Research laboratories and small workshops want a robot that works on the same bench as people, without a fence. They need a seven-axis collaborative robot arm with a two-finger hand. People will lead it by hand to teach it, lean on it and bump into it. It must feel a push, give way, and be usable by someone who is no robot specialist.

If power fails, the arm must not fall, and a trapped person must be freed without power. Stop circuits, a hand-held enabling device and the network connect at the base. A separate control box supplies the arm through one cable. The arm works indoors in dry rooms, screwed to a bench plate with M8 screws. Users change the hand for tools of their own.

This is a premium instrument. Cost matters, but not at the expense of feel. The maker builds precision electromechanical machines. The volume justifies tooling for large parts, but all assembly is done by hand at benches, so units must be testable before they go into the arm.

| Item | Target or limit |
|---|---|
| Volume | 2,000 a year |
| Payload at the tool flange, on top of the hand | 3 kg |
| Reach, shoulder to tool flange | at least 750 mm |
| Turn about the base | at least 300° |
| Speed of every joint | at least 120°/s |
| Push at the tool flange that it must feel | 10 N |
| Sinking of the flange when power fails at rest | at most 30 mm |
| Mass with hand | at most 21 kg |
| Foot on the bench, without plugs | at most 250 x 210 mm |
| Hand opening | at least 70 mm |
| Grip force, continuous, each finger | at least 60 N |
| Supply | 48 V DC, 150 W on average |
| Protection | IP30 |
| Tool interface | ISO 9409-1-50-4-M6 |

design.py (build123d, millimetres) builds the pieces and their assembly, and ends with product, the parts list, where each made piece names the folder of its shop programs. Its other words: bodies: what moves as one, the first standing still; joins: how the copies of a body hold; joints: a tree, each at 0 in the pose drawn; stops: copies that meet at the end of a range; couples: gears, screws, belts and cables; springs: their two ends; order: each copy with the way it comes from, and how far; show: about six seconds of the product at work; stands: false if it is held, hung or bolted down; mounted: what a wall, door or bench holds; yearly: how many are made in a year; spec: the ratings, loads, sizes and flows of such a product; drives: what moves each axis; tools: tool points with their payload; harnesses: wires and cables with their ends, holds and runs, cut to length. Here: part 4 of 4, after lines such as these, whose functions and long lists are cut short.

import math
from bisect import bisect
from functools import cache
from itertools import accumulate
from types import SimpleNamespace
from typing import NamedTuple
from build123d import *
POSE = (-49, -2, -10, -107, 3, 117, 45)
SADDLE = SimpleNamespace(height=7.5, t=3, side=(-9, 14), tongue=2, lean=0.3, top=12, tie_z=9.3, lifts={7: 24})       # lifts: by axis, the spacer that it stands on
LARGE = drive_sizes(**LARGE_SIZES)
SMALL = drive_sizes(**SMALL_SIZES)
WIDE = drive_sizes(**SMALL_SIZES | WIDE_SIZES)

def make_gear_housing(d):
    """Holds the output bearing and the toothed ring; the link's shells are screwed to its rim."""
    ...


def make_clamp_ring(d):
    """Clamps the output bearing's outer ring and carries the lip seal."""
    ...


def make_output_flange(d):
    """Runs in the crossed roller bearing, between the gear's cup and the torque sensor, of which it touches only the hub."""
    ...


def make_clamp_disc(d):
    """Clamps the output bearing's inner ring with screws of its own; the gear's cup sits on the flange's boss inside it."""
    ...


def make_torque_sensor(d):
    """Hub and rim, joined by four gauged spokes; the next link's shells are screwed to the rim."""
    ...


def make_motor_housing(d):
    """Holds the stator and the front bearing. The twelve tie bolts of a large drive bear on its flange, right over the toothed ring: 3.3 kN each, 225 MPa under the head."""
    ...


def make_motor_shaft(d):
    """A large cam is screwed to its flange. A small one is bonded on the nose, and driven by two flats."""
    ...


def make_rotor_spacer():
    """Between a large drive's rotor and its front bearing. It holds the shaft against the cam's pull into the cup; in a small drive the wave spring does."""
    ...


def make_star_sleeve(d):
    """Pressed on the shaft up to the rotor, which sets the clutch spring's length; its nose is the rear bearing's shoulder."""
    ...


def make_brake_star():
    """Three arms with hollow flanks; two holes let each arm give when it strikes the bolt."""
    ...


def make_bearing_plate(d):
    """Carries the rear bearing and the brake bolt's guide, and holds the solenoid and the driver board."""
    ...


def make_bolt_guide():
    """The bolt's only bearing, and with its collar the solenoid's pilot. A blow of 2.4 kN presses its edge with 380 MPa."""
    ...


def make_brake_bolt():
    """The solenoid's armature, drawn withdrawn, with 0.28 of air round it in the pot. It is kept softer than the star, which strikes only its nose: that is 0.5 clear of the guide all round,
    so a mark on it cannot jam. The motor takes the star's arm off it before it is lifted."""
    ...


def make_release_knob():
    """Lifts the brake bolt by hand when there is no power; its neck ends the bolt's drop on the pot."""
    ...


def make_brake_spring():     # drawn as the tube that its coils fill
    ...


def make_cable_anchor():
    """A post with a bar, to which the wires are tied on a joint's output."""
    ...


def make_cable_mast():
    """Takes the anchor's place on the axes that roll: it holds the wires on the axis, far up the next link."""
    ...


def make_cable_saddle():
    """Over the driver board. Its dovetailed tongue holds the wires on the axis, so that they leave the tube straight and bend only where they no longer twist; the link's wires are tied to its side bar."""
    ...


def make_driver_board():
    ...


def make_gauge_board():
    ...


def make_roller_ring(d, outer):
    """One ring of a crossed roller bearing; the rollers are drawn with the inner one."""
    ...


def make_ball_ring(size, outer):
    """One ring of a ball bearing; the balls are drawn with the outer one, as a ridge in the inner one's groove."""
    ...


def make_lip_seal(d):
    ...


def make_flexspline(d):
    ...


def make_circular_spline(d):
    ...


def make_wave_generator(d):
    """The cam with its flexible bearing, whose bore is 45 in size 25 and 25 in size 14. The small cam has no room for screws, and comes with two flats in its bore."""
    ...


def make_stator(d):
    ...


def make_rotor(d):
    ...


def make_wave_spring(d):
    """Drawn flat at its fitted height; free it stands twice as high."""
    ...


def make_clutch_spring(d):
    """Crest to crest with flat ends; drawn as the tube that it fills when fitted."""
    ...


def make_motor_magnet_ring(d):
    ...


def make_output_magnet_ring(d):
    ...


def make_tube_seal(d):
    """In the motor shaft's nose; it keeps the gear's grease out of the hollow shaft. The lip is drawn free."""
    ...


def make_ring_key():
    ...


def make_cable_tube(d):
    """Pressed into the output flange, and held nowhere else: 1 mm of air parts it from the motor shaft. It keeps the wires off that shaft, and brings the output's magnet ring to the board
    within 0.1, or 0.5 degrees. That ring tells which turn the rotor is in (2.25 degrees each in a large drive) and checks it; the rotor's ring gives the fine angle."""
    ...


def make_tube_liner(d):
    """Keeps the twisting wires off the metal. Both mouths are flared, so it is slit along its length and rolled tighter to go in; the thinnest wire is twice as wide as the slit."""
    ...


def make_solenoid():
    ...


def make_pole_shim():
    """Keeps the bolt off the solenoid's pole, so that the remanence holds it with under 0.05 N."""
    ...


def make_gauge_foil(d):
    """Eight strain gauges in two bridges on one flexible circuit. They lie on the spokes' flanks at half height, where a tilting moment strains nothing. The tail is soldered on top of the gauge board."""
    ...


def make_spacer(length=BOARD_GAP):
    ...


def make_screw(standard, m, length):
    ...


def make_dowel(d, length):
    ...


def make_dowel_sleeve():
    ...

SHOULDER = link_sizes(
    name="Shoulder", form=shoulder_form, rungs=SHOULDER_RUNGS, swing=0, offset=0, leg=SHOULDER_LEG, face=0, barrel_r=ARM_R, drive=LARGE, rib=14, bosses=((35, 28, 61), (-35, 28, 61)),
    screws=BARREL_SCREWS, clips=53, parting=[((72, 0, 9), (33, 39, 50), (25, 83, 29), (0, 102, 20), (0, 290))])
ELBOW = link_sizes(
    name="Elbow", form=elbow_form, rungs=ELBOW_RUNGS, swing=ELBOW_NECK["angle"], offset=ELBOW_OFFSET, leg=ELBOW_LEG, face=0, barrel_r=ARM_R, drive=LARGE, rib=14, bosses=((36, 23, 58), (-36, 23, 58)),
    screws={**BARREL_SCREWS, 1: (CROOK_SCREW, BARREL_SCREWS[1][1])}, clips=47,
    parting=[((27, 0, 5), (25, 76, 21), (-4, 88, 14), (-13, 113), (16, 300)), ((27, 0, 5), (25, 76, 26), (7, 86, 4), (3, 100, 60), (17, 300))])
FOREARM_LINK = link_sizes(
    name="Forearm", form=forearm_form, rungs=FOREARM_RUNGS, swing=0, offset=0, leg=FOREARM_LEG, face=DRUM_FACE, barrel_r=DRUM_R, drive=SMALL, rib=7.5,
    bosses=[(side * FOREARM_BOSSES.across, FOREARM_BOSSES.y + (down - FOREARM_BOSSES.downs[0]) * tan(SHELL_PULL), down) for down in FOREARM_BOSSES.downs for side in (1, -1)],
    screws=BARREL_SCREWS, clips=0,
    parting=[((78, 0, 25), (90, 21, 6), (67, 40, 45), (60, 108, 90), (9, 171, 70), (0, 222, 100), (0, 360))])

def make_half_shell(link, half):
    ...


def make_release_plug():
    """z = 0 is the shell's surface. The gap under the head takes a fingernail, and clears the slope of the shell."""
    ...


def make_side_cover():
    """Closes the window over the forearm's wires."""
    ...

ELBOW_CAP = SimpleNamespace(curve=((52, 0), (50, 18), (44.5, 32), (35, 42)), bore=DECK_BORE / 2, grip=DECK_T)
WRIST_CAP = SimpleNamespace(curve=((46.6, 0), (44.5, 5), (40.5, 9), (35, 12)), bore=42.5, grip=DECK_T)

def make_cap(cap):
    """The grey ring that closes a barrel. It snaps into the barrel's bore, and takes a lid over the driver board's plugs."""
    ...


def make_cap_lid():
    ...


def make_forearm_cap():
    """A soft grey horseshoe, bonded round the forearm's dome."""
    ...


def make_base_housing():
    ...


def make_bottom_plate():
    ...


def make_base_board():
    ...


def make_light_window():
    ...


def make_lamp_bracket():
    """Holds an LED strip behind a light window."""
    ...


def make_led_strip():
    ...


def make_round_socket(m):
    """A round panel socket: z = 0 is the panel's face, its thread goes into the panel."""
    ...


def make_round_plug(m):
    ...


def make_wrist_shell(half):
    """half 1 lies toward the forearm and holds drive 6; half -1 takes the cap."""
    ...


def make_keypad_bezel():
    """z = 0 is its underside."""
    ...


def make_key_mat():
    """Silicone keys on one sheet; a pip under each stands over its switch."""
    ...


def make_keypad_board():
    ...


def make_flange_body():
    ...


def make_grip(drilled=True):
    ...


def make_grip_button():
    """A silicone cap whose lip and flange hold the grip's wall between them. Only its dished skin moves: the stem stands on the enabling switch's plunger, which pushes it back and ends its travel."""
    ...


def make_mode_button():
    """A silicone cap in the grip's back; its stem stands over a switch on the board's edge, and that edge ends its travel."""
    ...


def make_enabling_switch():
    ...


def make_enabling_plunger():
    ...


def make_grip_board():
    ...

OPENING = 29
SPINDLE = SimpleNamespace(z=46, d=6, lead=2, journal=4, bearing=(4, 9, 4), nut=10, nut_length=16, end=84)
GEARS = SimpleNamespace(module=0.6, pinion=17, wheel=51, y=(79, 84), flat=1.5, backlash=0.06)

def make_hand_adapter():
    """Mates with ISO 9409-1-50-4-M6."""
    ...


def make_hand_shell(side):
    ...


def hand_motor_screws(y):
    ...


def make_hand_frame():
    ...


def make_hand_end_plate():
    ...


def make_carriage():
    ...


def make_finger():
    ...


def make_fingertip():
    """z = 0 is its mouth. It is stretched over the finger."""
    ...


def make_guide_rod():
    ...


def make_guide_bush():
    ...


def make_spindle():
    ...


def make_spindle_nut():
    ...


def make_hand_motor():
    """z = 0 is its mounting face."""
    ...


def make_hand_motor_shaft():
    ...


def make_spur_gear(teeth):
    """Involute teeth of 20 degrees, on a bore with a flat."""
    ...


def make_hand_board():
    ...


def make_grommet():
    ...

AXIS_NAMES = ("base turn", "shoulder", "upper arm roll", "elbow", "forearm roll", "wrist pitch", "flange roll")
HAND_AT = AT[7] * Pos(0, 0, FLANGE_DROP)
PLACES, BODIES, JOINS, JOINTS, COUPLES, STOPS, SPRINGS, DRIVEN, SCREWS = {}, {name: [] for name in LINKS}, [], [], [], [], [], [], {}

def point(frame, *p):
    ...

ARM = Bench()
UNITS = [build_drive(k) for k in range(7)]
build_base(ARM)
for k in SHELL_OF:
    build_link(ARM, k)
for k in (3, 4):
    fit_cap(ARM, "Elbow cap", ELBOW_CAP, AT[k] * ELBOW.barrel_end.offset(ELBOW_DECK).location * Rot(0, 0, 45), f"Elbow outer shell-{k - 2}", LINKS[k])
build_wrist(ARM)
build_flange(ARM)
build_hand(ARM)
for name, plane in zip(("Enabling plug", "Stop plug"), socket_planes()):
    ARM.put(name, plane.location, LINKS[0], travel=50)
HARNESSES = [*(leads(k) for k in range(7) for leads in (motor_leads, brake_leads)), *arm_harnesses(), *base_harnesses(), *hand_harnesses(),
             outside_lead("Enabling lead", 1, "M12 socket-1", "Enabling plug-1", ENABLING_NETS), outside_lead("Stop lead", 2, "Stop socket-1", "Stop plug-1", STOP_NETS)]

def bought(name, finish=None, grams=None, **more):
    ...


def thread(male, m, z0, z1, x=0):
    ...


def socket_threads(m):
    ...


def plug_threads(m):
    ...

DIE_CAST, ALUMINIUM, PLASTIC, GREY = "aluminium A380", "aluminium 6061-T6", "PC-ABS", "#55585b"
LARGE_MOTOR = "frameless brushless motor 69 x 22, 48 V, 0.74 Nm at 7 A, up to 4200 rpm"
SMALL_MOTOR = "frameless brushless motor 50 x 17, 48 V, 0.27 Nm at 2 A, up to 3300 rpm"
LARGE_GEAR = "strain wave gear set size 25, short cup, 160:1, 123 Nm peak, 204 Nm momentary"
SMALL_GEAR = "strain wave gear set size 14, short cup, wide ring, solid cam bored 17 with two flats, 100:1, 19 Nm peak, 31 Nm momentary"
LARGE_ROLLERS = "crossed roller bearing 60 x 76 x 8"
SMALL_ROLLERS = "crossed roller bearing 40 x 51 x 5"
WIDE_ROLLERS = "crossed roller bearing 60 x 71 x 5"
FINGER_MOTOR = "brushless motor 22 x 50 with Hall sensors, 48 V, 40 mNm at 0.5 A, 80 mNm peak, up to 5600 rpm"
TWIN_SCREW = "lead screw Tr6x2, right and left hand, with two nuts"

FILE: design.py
THREE_POSITIONS = "three-position enabling switch 14 x 10 to IEC 60947-5-8, two contacts, on at 1 mm and 3 N, forced off past 30 N and off on the way back, end stop 250 N, 30 V 0.1 A"

MADE = {
    "Base housing": (DIE_CAST, "white paint"),
    "Bottom plate": ("galvanised steel DX51D", "zinc steel"),
    "Light window": ("PC", "#cdd6ff plastic"),
    "Lamp bracket": ("galvanised steel DX51D", "zinc steel"),
    "Base board": ("FR4", "green plastic"),
    "Shoulder outer shell": (DIE_CAST, "white paint"),
    "Shoulder inner shell": (DIE_CAST, "white paint"),
    "Elbow outer shell": (DIE_CAST, "white paint"),
    "Elbow inner shell": (DIE_CAST, "white paint"),
    "Forearm outer shell": (DIE_CAST, "white paint"),
    "Forearm inner shell": (DIE_CAST, "white paint"),
    "Forearm side cover": (PLASTIC, "white plastic"),
    "Forearm cap": ("TPU", GREY + " plastic"),
    "Elbow cap": (PLASTIC, GREY + " plastic"),
    "Wrist cap": (PLASTIC, GREY + " plastic"),
    "Cap lid": (PLASTIC, "white plastic"),
    "Wrist drive shell": (DIE_CAST, "white paint"),
    "Wrist cap shell": (DIE_CAST, "white paint"),
    "Keypad bezel": (PLASTIC, GREY + " plastic"),
    "Key mat": ("silicone", "#9a9ea4 plastic"),
    "Keypad board": ("FR4", "green plastic"),
    "Flange body": (ALUMINIUM, "aluminium"),
    "Grip": ("PA6-GF30", "white plastic"),
    "Grip button": ("silicone", "#3a3c3e plastic"),
    "Grip board": ("FR4", "green plastic"),
    "Hand adapter": (ALUMINIUM, "aluminium"),
    "Hand front shell": (PLASTIC, "white plastic"),
    "Hand rear shell": (PLASTIC, "white plastic"),
    "Hand frame": (ALUMINIUM, "aluminium"),
    "Hand end plate": (ALUMINIUM, "aluminium"),
    "Hand board": ("FR4", "green plastic"),
    "Carriage": (ALUMINIUM, "aluminium"),
    "Finger": (ALUMINIUM, "white paint"),
    "Fingertip": ("rubber NBR", "black rubber"),
    "Motor pinion": ("free-cutting steel 11SMnPb30", "steel"),
    "Spindle wheel": ("brass C360", "brass"),
    "Large gear housing": (ALUMINIUM, "aluminium"),
    "Large torque sensor": ("aluminium 7075-T6", "aluminium"),
    "Large clamp ring": ("steel C45", "blackened steel"),
    "Large output flange": ("alloy steel 42CrMo4", "steel"),
    "Large clamp disc": ("alloy steel 42CrMo4", "steel"),
    "Large motor housing": (ALUMINIUM, "aluminium"),
    "Large motor shaft": ("stainless steel 303", "stainless steel"),
    "Large star sleeve": ("steel C45", "steel"),
    "Large bearing plate": (ALUMINIUM, "aluminium"),
    "Large cable tube": ("stainless steel 304", "stainless steel"),
    "Small gear housing": (ALUMINIUM, "aluminium"),
    "Small torque sensor": ("aluminium 7075-T6", "aluminium"),
    "Small clamp ring": ("steel C45", "blackened steel"),
    "Small output flange": ("alloy steel 42CrMo4", "steel"),
    "Small clamp disc": ("alloy steel 42CrMo4", "steel"),
    "Small motor housing": (ALUMINIUM, "aluminium"),
    "Small motor shaft": ("stainless steel 303", "stainless steel"),
    "Small star sleeve": ("steel C45", "steel"),
    "Small bearing plate": (ALUMINIUM, "aluminium"),
    "Small cable tube": ("stainless steel 304", "stainless steel"),
    "Forearm gear housing": (ALUMINIUM, "aluminium"),
    "Forearm torque sensor": ("aluminium 7075-T6", "aluminium"),
    "Brake star": ("alloy steel 42CrMo4", "blackened steel"),
    "Brake bolt": ("free-cutting steel 11SMnPb30", "steel"),
    "Brake spring": ("spring steel", "steel"),
    "Cable anchor": ("PA6-GF30", "black plastic"),
    "Driver board": ("FR4", "green plastic"),
    "Gauge board": ("FR4", "green plastic"),
    "Release knob": ("stainless steel 303", "stainless steel"),
    "Mode button": ("silicone", "#9a9ea4 plastic"),
    "Bolt guide": ("phosphor bronze", "bronze"),
    "Cable saddle": ("PA6-GF30", "black plastic"),
    "Cable mast": ("PA6-GF30", "black plastic"),
    "Forearm clamp ring": ("steel C45", "blackened steel"),
    "Forearm output flange": ("alloy steel 42CrMo4", "steel"),
    "Forearm clamp disc": ("alloy steel 42CrMo4", "steel"),
    "Rotor spacer": ("free-cutting steel 11SMnPb30", "steel"),
}
BOUGHT = {
    "Large gauge foil": bought("strain gauge foil, two full bridges of 1 kOhm, large", "#c87f2a plastic", 1),
    "Large stator": bought(LARGE_MOTOR, "copper", 185),
    "Large rotor": bought(LARGE_MOTOR, "steel", 95),
    "Large circular spline": bought(LARGE_GEAR, "blackened steel", 135),
    "Large flexspline": bought(LARGE_GEAR, "steel", 38),
    "Large wave generator": bought(LARGE_GEAR, "steel", 85),
    "Large roller bearing inner ring": bought(LARGE_ROLLERS, "steel", 46),
    "Large roller bearing outer ring": bought(LARGE_ROLLERS, "steel", 48),
    "Large lip seal": bought("radial shaft seal 64 x 71 x 3, NBR, made to order", "black rubber", 3, material="rubber NBR"),
    "Large tube liner": bought("slit nylon sleeve 10 x 0.25, both ends flared", "white plastic", 1, material="PA12", flexible=True),
    "Large wave spring": bought("wave spring washer for a bore of 26, 2 high when free, 25 N", "steel", 1),
    "Large motor magnet ring": bought("nonius encoder ring 29, 32 and 31 pole pairs, on a steel hub, bore 17", "blackened steel", 8),
    "Large output magnet ring": bought("nonius encoder ring 29, 32 and 31 pole pairs, on a steel hub, bore 11.9 H6", "blackened steel", 7),
    "Large clutch spring": bought("wave spring 22.5 x 27 with shim ends, 10 high when free, 200 N at 6", "steel", 4),
    "Large tube seal": bought("sealing ring G 12 x 16 x 3, NBR", "black rubber", 1, material="rubber NBR"),
    "Small gauge foil": bought("strain gauge foil, two full bridges of 1 kOhm, small", "#c87f2a plastic", 1),
    "Small stator": bought(SMALL_MOTOR, "copper", 85),
    "Small rotor": bought(SMALL_MOTOR, "steel", 36),
    "Small circular spline": bought(SMALL_GEAR, "blackened steel", 72),
    "Small flexspline": bought(SMALL_GEAR, "steel", 12),
    "Small wave generator": bought(SMALL_GEAR, "steel", 16),
    "Small roller bearing inner ring": bought(SMALL_ROLLERS, "steel", 13),
    "Small roller bearing outer ring": bought(SMALL_ROLLERS, "steel", 13),
    "Small lip seal": bought("radial shaft seal 42 x 48 x 3, NBR, made to order", "black rubber", 3, material="rubber NBR"),
    "Small tube liner": bought("slit nylon sleeve 8 x 0.25, both ends flared", "white plastic", 1, material="PA12", flexible=True),
    "Small wave spring": bought("wave spring washer for a bore of 24, 2 high when free, 25 N", "steel", 1),
    "Small motor magnet ring": bought("nonius encoder ring 29, 32 and 31 pole pairs, on a steel hub, bore 15", "blackened steel", 8),
    "Small output magnet ring": bought("nonius encoder ring 29, 32 and 31 pole pairs, on a steel hub, bore 9.9 H6", "blackened steel", 7),
    "Small clutch spring": bought("wave spring 22.5 x 27 with shim ends, 9 high when free, 50 N at 5", "steel", 3),
    "Small tube seal": bought("sealing ring G 10 x 14 x 3, NBR", "black rubber", 1, material="rubber NBR"),
    "Forearm gauge foil": bought("strain gauge foil, two full bridges of 1 kOhm, forearm", "#c87f2a plastic", 1),
    "Forearm roller bearing inner ring": bought(WIDE_ROLLERS, "steel", 19),
    "Forearm roller bearing outer ring": bought(WIDE_ROLLERS, "steel", 19),
    "Forearm lip seal": bought("radial shaft seal 62 x 68 x 3, NBR, made to order", "black rubber", 3, material="rubber NBR"),
    "Bearing 6804 inner ring": bought("BEARING 6804"),
    "Bearing 6804 outer ring": bought("BEARING 6804"),
    "Bearing 6803 inner ring": bought("BEARING 6803"),
    "Bearing 6803 outer ring": bought("BEARING 6803"),
    "Bearing 6802 inner ring": bought("BEARING 6802"),
    "Bearing 6802 outer ring": bought("BEARING 6802"),
    "Bearing 684 inner ring": bought("BEARING 684"),
    "Bearing 684 outer ring": bought("BEARING 684"),
    "Brake solenoid": bought("solenoid coil 96 Ohm in a flanged pot 12 x 15 with a pilot bore of 10, 1.5 W without end, 24 W for 0.1 s", "zinc steel", 9),
    "Pole shim": bought("brass shim washer 3.8 x 6 x 0.2", "brass", 0.03, material="brass C260"),
    "Spacer": bought("spacer sleeve 2.7 x 5 x 9", "brass", 1),
    "Saddle spacer": bought("spacer sleeve 2.7 x 5 x 24", "brass", 2.8),
    "LED strip": bought("LED strip 48 V 1 W with leads", "white plastic", 2),
    "M12 socket": bought("panel socket M12, A-coded, 4 poles, with leads", "chrome", 14, threads=socket_threads(12)),
    "Stop socket": bought("panel socket M12, B-coded, 4 poles, with leads", "chrome", 14, threads=socket_threads(12)),
    "Network socket": bought("panel socket M12, D-coded, for Ethernet, with leads", "chrome", 14, threads=socket_threads(12)[:1]),
    "Main socket": bought("round panel socket, M20 thread, hybrid, 8 poles, 63 V 20 A, with leads", "chrome", 50, threads=socket_threads(20)[:1]),
    "Hand socket": bought("panel socket M8, 4 poles, 60 V 4 A", "chrome", 6, threads=socket_threads(8)),
    "Enabling plug": bought("cable plug M12, A-coded, 4 poles, metal", "chrome", 25, threads=plug_threads(12)),
    "Stop plug": bought("cable plug M12, B-coded, 4 poles", "black plastic", 12, threads=plug_threads(12)),
    "Hand plug": bought("cable plug M8, 4 poles, 60 V 4 A", "black plastic", 6, threads=plug_threads(8)),
    "Enabling switch": bought(THREE_POSITIONS, "black plastic", 2.5),
    "Enabling plunger": bought(THREE_POSITIONS, "black plastic", 0.5),
    "Grommet": bought("grommet 4.2 x 6.5", "black rubber", 1, material="rubber"),
    "Release plug": bought("silicone plug for a hole of 7, head 9", GREY + " plastic", 0.3, material="silicone"),
    "Hand motor": bought(FINGER_MOTOR, "steel", 110, threads=[thread(False, 2, 0, -5, x) for x, _, _ in hand_motor_screws(0)]),
    "Hand motor shaft": bought(FINGER_MOTOR, "steel", 2),
    "Spindle": bought(TWIN_SCREW, "stainless steel", 30),
    "Spindle nut": bought(TWIN_SCREW, "bronze", 8),
    "Guide rod": bought("hard-chromed shaft 6 f7 x 152", "steel", 34),
    "Guide bush": bought("plain bearing bush 6 x 8 x 28, polymer, bore E10 when pressed in", "#d8c860 plastic", 1),
    "Ring key": bought("parallel key DIN 6885 B 5 x 5 x 12", "steel", 2.4),
    "Dowel sleeve": bought("dowel sleeve 6 m6 x 4.3 x 5", "steel", 0.5),
    "Dowel 2x8": bought("ISO2338 2x8"),
    "Dowel 3x10": bought("ISO2338 3x10"),
    "Dowel 6x12": bought("ISO2338 6x12"),
    **{name: bought(f"{standard} {'M' * standard.startswith('ISO')}{m}x{length}") | ({"finish": "zinc steel"} if standard == "ISO10642" else {}) for name, (standard, m, length) in SCREWS.items()},
}


def copies(name, piece):
    return [where * piece for where in PLACES[name]]


def posed(*angles, opening=OPENING):
    return {**{name: angle - drawn for name, angle, drawn in zip(AXIS_NAMES, angles, POSE)}, "left finger": opening - OPENING}


if __name__ == "__main__":
    assembly = Compound(children=[
        *copies("Base housing", make_base_housing()),  # Base housing
        *copies("Bottom plate", make_bottom_plate()),  # Bottom plate
        *copies("Light window", make_light_window()),  # Light window
        *copies("Lamp bracket", make_lamp_bracket()),  # Lamp bracket
        *copies("Base board", make_base_board()),  # Base board
        *copies("Shoulder outer shell", make_half_shell(SHOULDER, 1)),  # Shoulder outer shell
        *copies("Shoulder inner shell", make_half_shell(SHOULDER, -1)),  # Shoulder inner shell
        *copies("Elbow outer shell", make_half_shell(ELBOW, 1)),  # Elbow outer shell
        *copies("Elbow inner shell", make_half_shell(ELBOW, -1)),  # Elbow inner shell
        *copies("Forearm outer shell", make_half_shell(FOREARM_LINK, 1)),  # Forearm outer shell
        *copies("Forearm inner shell", make_half_shell(FOREARM_LINK, -1)),  # Forearm inner shell
        *copies("Forearm side cover", make_side_cover()),  # Forearm side cover
        *copies("Forearm cap", make_forearm_cap()),  # Forearm cap
        *copies("Elbow cap", make_cap(ELBOW_CAP)),  # Elbow cap
        *copies("Wrist cap", make_cap(WRIST_CAP)),  # Wrist cap
        *copies("Cap lid", make_cap_lid()),  # Cap lid
        *copies("Wrist drive shell", make_wrist_shell(1)),  # Wrist drive shell
        *copies("Wrist cap shell", make_wrist_shell(-1)),  # Wrist cap shell
        *copies("Keypad bezel", make_keypad_bezel()),  # Keypad bezel
        *copies("Key mat", make_key_mat()),  # Key mat
        *copies("Keypad board", make_keypad_board()),  # Keypad board
        *copies("Flange body", make_flange_body()),  # Flange body
        *copies("Grip", make_grip()),  # Grip
        *copies("Grip button", make_grip_button()),  # Grip button
        *copies("Grip board", make_grip_board()),  # Grip board
        *copies("Hand adapter", make_hand_adapter()),  # Hand adapter
        *copies("Hand front shell", make_hand_shell(1)),  # Hand front shell
        *copies("Hand rear shell", make_hand_shell(-1)),  # Hand rear shell
        *copies("Hand frame", make_hand_frame()),  # Hand frame
        *copies("Hand end plate", make_hand_end_plate()),  # Hand end plate
        *copies("Hand board", make_hand_board()),  # Hand board
        *copies("Carriage", make_carriage()),  # Carriage
        *copies("Finger", make_finger()),  # Finger
        *copies("Fingertip", make_fingertip()),  # Fingertip
        *copies("Motor pinion", make_spur_gear(GEARS.pinion)),  # Motor pinion
        *copies("Spindle wheel", make_spur_gear(GEARS.wheel)),  # Spindle wheel
        *copies("Large gear housing", make_gear_housing(LARGE)),  # Large gear housing
        *copies("Large torque sensor", make_torque_sensor(LARGE)),  # Large torque sensor
        *copies("Large clamp ring", make_clamp_ring(LARGE)),  # Large clamp ring
        *copies("Large output flange", make_output_flange(LARGE)),  # Large output flange
        *copies("Large clamp disc", make_clamp_disc(LARGE)),  # Large clamp disc
        *copies("Large motor housing", make_motor_housing(LARGE)),  # Large motor housing
        *copies("Large motor shaft", make_motor_shaft(LARGE)),  # Large motor shaft
        *copies("Large star sleeve", make_star_sleeve(LARGE)),  # Large star sleeve
        *copies("Large bearing plate", make_bearing_plate(LARGE)),  # Large bearing plate
        *copies("Large cable tube", make_cable_tube(LARGE)),  # Large cable tube
        *copies("Small gear housing", make_gear_housing(SMALL)),  # Small gear housing
        *copies("Small torque sensor", make_torque_sensor(SMALL)),  # Small torque sensor
        *copies("Small clamp ring", make_clamp_ring(SMALL)),  # Small clamp ring
        *copies("Small output flange", make_output_flange(SMALL)),  # Small output flange
        *copies("Small clamp disc", make_clamp_disc(SMALL)),  # Small clamp disc
        *copies("Small motor housing", make_motor_housing(SMALL)),  # Small motor housing
        *copies("Small motor shaft", make_motor_shaft(SMALL)),  # Small motor shaft
        *copies("Small star sleeve", make_star_sleeve(SMALL)),  # Small star sleeve
        *copies("Small bearing plate", make_bearing_plate(SMALL)),  # Small bearing plate
        *copies("Small cable tube", make_cable_tube(SMALL)),  # Small cable tube
        *copies("Forearm gear housing", make_gear_housing(WIDE)),  # Forearm gear housing
        *copies("Forearm torque sensor", make_torque_sensor(WIDE)),  # Forearm torque sensor
        *copies("Brake star", make_brake_star()),  # Brake star
        *copies("Brake bolt", make_brake_bolt()),  # Brake bolt
        *copies("Brake spring", make_brake_spring()),  # Brake spring
        *copies("Cable anchor", make_cable_anchor()),  # Cable anchor
        *copies("Driver board", make_driver_board()),  # Driver board
        *copies("Gauge board", make_gauge_board()),  # Gauge board
        *copies("Release knob", make_release_knob()),  # Release knob
        *copies("Mode button", make_mode_button()),  # Mode button
        *copies("Bolt guide", make_bolt_guide()),  # Bolt guide
        *copies("Cable saddle", make_cable_saddle()),  # Cable saddle
        *copies("Cable mast", make_cable_mast()),  # Cable mast
        *copies("Forearm clamp ring", make_clamp_ring(WIDE)),  # Forearm clamp ring
        *copies("Forearm output flange", make_output_flange(WIDE)),  # Forearm output flange
        *copies("Forearm clamp disc", make_clamp_disc(WIDE)),  # Forearm clamp disc
        *copies("Rotor spacer", make_rotor_spacer()),  # Rotor spacer
        *copies("Large gauge foil", make_gauge_foil(LARGE)),  # Large gauge foil
        *copies("Large stator", make_stator(LARGE)),  # Large stator
        *copies("Large rotor", make_rotor(LARGE)),  # Large rotor
        *copies("Large circular spline", make_circular_spline(LARGE)),  # Large circular spline
        *copies("Large flexspline", make_flexspline(LARGE)),  # Large flexspline
        *copies("Large wave generator", make_wave_generator(LARGE)),  # Large wave generator
        *copies("Large roller bearing inner ring", make_roller_ring(LARGE, False)),  # Large roller bearing inner ring
        *copies("Large roller bearing outer ring", make_roller_ring(LARGE, True)),  # Large roller bearing outer ring
        *copies("Large lip seal", make_lip_seal(LARGE)),  # Large lip seal
        *copies("Large tube liner", make_tube_liner(LARGE)),  # Large tube liner
        *copies("Large wave spring", make_wave_spring(LARGE)),  # Large wave spring
        *copies("Large motor magnet ring", make_motor_magnet_ring(LARGE)),  # Large motor magnet ring
        *copies("Large output magnet ring", make_output_magnet_ring(LARGE)),  # Large output magnet ring
        *copies("Large clutch spring", make_clutch_spring(LARGE)),  # Large clutch spring
        *copies("Large tube seal", make_tube_seal(LARGE)),  # Large tube seal
        *copies("Small gauge foil", make_gauge_foil(SMALL)),  # Small gauge foil
        *copies("Small stator", make_stator(SMALL)),  # Small stator
        *copies("Small rotor", make_rotor(SMALL)),  # Small rotor
        *copies("Small circular spline", make_circular_spline(SMALL)),  # Small circular spline
        *copies("Small flexspline", make_flexspline(SMALL)),  # Small flexspline
        *copies("Small wave generator", make_wave_generator(SMALL)),  # Small wave generator
        *copies("Small roller bearing inner ring", make_roller_ring(SMALL, False)),  # Small roller bearing inner ring
        *copies("Small roller bearing outer ring", make_roller_ring(SMALL, True)),  # Small roller bearing outer ring
        *copies("Small lip seal", make_lip_seal(SMALL)),  # Small lip seal
        *copies("Small tube liner", make_tube_liner(SMALL)),  # Small tube liner
        *copies("Small wave spring", make_wave_spring(SMALL)),  # Small wave spring
        *copies("Small motor magnet ring", make_motor_magnet_ring(SMALL)),  # Small motor magnet ring
        *copies("Small output magnet ring", make_output_magnet_ring(SMALL)),  # Small output magnet ring
        *copies("Small clutch spring", make_clutch_spring(SMALL)),  # Small clutch spring
        *copies("Small tube seal", make_tube_seal(SMALL)),  # Small tube seal
        *copies("Forearm gauge foil", make_gauge_foil(WIDE)),  # Forearm gauge foil
        *copies("Forearm roller bearing inner ring", make_roller_ring(WIDE, False)),  # Forearm roller bearing inner ring
        *copies("Forearm roller bearing outer ring", make_roller_ring(WIDE, True)),  # Forearm roller bearing outer ring
        *copies("Forearm lip seal", make_lip_seal(WIDE)),  # Forearm lip seal
        *copies("Bearing 6804 inner ring", make_ball_ring(LARGE.front_bearing, False)),  # Bearing 6804 inner ring
        *copies("Bearing 6804 outer ring", make_ball_ring(LARGE.front_bearing, True)),  # Bearing 6804 outer ring
        *copies("Bearing 6803 inner ring", make_ball_ring(LARGE.rear_bearing, False)),  # Bearing 6803 inner ring
        *copies("Bearing 6803 outer ring", make_ball_ring(LARGE.rear_bearing, True)),  # Bearing 6803 outer ring
        *copies("Bearing 6802 inner ring", make_ball_ring(SMALL.rear_bearing, False)),  # Bearing 6802 inner ring
        *copies("Bearing 6802 outer ring", make_ball_ring(SMALL.rear_bearing, True)),  # Bearing 6802 outer ring
        *copies("Bearing 684 inner ring", make_ball_ring(SPINDLE.bearing, False)),  # Bearing 684 inner ring
        *copies("Bearing 684 outer ring", make_ball_ring(SPINDLE.bearing, True)),  # Bearing 684 outer ring
        *copies("Brake solenoid", make_solenoid()),  # Brake solenoid
        *copies("Pole shim", make_pole_shim()),  # Pole shim
        *copies("Spacer", make_spacer()),  # Spacer
        *copies("Saddle spacer", make_spacer(SADDLE.lifts[7])),  # Saddle spacer
        *copies("LED strip", make_led_strip()),  # LED strip
        *copies("M12 socket", make_round_socket(12)),  # M12 socket
        *copies("Stop socket", make_round_socket(12)),  # Stop socket
        *copies("Network socket", make_round_socket(12)),  # Network socket
        *copies("Main socket", make_round_socket(20)),  # Main socket
        *copies("Hand socket", make_round_socket(8)),  # Hand socket
        *copies("Enabling plug", make_round_plug(12)),  # Enabling plug
        *copies("Stop plug", make_round_plug(12)),  # Stop plug
        *copies("Hand plug", make_round_plug(8)),  # Hand plug
        *copies("Enabling switch", make_enabling_switch()),  # Enabling switch
        *copies("Enabling plunger", make_enabling_plunger()),  # Enabling plunger
        *copies("Grommet", make_grommet()),  # Grommet
        *copies("Release plug", make_release_plug()),  # Release plug
        *copies("Hand motor", make_hand_motor()),  # Hand motor
        *copies("Hand motor shaft", make_hand_motor_shaft()),  # Hand motor shaft
        *copies("Spindle", make_spindle()),  # Spindle
        *copies("Spindle nut", make_spindle_nut()),  # Spindle nut
        *copies("Guide rod", make_guide_rod()),  # Guide rod
        *copies("Guide bush", make_guide_bush()),  # Guide bush
        *copies("Ring key", make_ring_key()),  # Ring key
        *copies("Dowel sleeve", make_dowel_sleeve()),  # Dowel sleeve
        *copies("Dowel 2x8", make_dowel(2, 8)),  # Dowel 2x8
        *copies("Dowel 3x10", make_dowel(3, 10)),  # Dowel 3x10
        *copies("Dowel 6x12", make_dowel(6, 12)),  # Dowel 6x12
        *copies("Countersunk screw M3x6", make_screw("ISO10642", 3, 6)),  # Countersunk screw M3x6
        *copies("Countersunk screw M3x8", make_screw("ISO10642", 3, 8)),  # Countersunk screw M3x8
        *copies("Countersunk screw M3x10", make_screw("ISO10642", 3, 10)),  # Countersunk screw M3x10
        *copies("Countersunk screw M3x14", make_screw("ISO10642", 3, 14)),  # Countersunk screw M3x14
        *copies("Countersunk screw M3x16", make_screw("ISO10642", 3, 16)),  # Countersunk screw M3x16
        *copies("Countersunk screw M4x8", make_screw("ISO10642", 4, 8)),  # Countersunk screw M4x8
        *copies("Countersunk screw M4x12", make_screw("ISO10642", 4, 12)),  # Countersunk screw M4x12
        *copies("Countersunk screw M4x14", make_screw("ISO10642", 4, 14)),  # Countersunk screw M4x14
        *copies("Cap screw M2x6", make_screw("ISO4762", 2, 6)),  # Cap screw M2x6
        *copies("Cap screw M2x10", make_screw("ISO4762", 2, 10)),  # Cap screw M2x10
        *copies("Cap screw M2.5x8", make_screw("ISO4762", 2.5, 8)),  # Cap screw M2.5x8
        *copies("Cap screw M2.5x14", make_screw("ISO4762", 2.5, 14)),  # Cap screw M2.5x14
        *copies("Cap screw M2.5x16", make_screw("ISO4762", 2.5, 16)),  # Cap screw M2.5x16
        *copies("Cap screw M2.5x40", make_screw("ISO4762", 2.5, 40)),  # Cap screw M2.5x40
        *copies("Cap screw M2.5x45", make_screw("ISO4762", 2.5, 45)),  # Cap screw M2.5x45
        *copies("Cap screw M3x8", make_screw("ISO4762", 3, 8)),  # Cap screw M3x8
        *copies("Cap screw M3x10", make_screw("ISO4762", 3, 10)),  # Cap screw M3x10
        *copies("Cap screw M3x12", make_screw("ISO4762", 3, 12)),  # Cap screw M3x12
        *copies("Cap screw M3x14", make_screw("ISO4762", 3, 14)),  # Cap screw M3x14
        *copies("Cap screw M3x16", make_screw("ISO4762", 3, 16)),  # Cap screw M3x16
        *copies("Cap screw M4x12", make_screw("ISO4762", 4, 12)),  # Cap screw M4x12
        *copies("Cap screw M4x14", make_screw("ISO4762", 4, 14)),  # Cap screw M4x14
        *copies("Cap screw M4x16", make_screw("ISO4762", 4, 16)),  # Cap screw M4x16
        *copies("Cap screw M5x14", make_screw("ISO4762", 5, 14)),  # Cap screw M5x14
        *copies("Cap screw M6x16", make_screw("ISO4762", 6, 16)),  # Cap screw M6x16
        *copies("Tapping screw 2.2x6.5", make_screw("TAPPING", 2.2, 6.5)),  # Tapping screw 2.2x6.5
    ])

product = {
    "name": "Seven-axis collaborative robot arm with two-finger hand",
    "yearly": 2000,
    "pieces": {**{name: {"folder": name.lower().replace(" ", "_"), "material": material, "finish": finish} for name, (material, finish) in MADE.items()}, **BOUGHT},
    "bodies": BODIES,
    "joins": JOINS,
    "joints": JOINTS,
    "stops": STOPS,
    "couples": COUPLES,
    "springs": SPRINGS,
    "drives": DRIVEN,
    "tools": [{"on": "Flange body-1", "at": point(HAND_AT, 0, 0, 0), "payload_kg": 3}],
    "harnesses": HARNESSES,
    "order": ARM.steps,
    "show": [{"move": posed(-60, 38, -8, -118, 8, 155, 20, opening=40), "seconds": 1.2},
             {"move": posed(-60, 38, -8, -118, 8, 155, 20, opening=10), "seconds": 0.6},
             {"move": posed(-10, -25, 30, -105, -50, 95, 110, opening=10), "seconds": 1.3},
             {"move": posed(35, 40, 15, -105, -15, 143, 80, opening=10), "seconds": 1.3},
             {"move": posed(35, 40, 15, -105, -15, 143, 80, opening=40), "seconds": 0.6},
             {"move": posed(*POSE), "seconds": 1.4}],
    "stands": False,
    "mounted": ["Base housing-1"],
    "spec": {"grams": 18730, "volts": 48, "watts": 150, "ip": 30, "mates": [["Flange body-1", "PCD 50"]],      # arm 18 kg, hand 0.73 kg; the watts are an estimated mean
             "loads": [{"on": "Flange body-1", "newtons": 30, "way": [0, 0, -1], "at": point(HAND_AT, 0, 0, 0)}]},
}
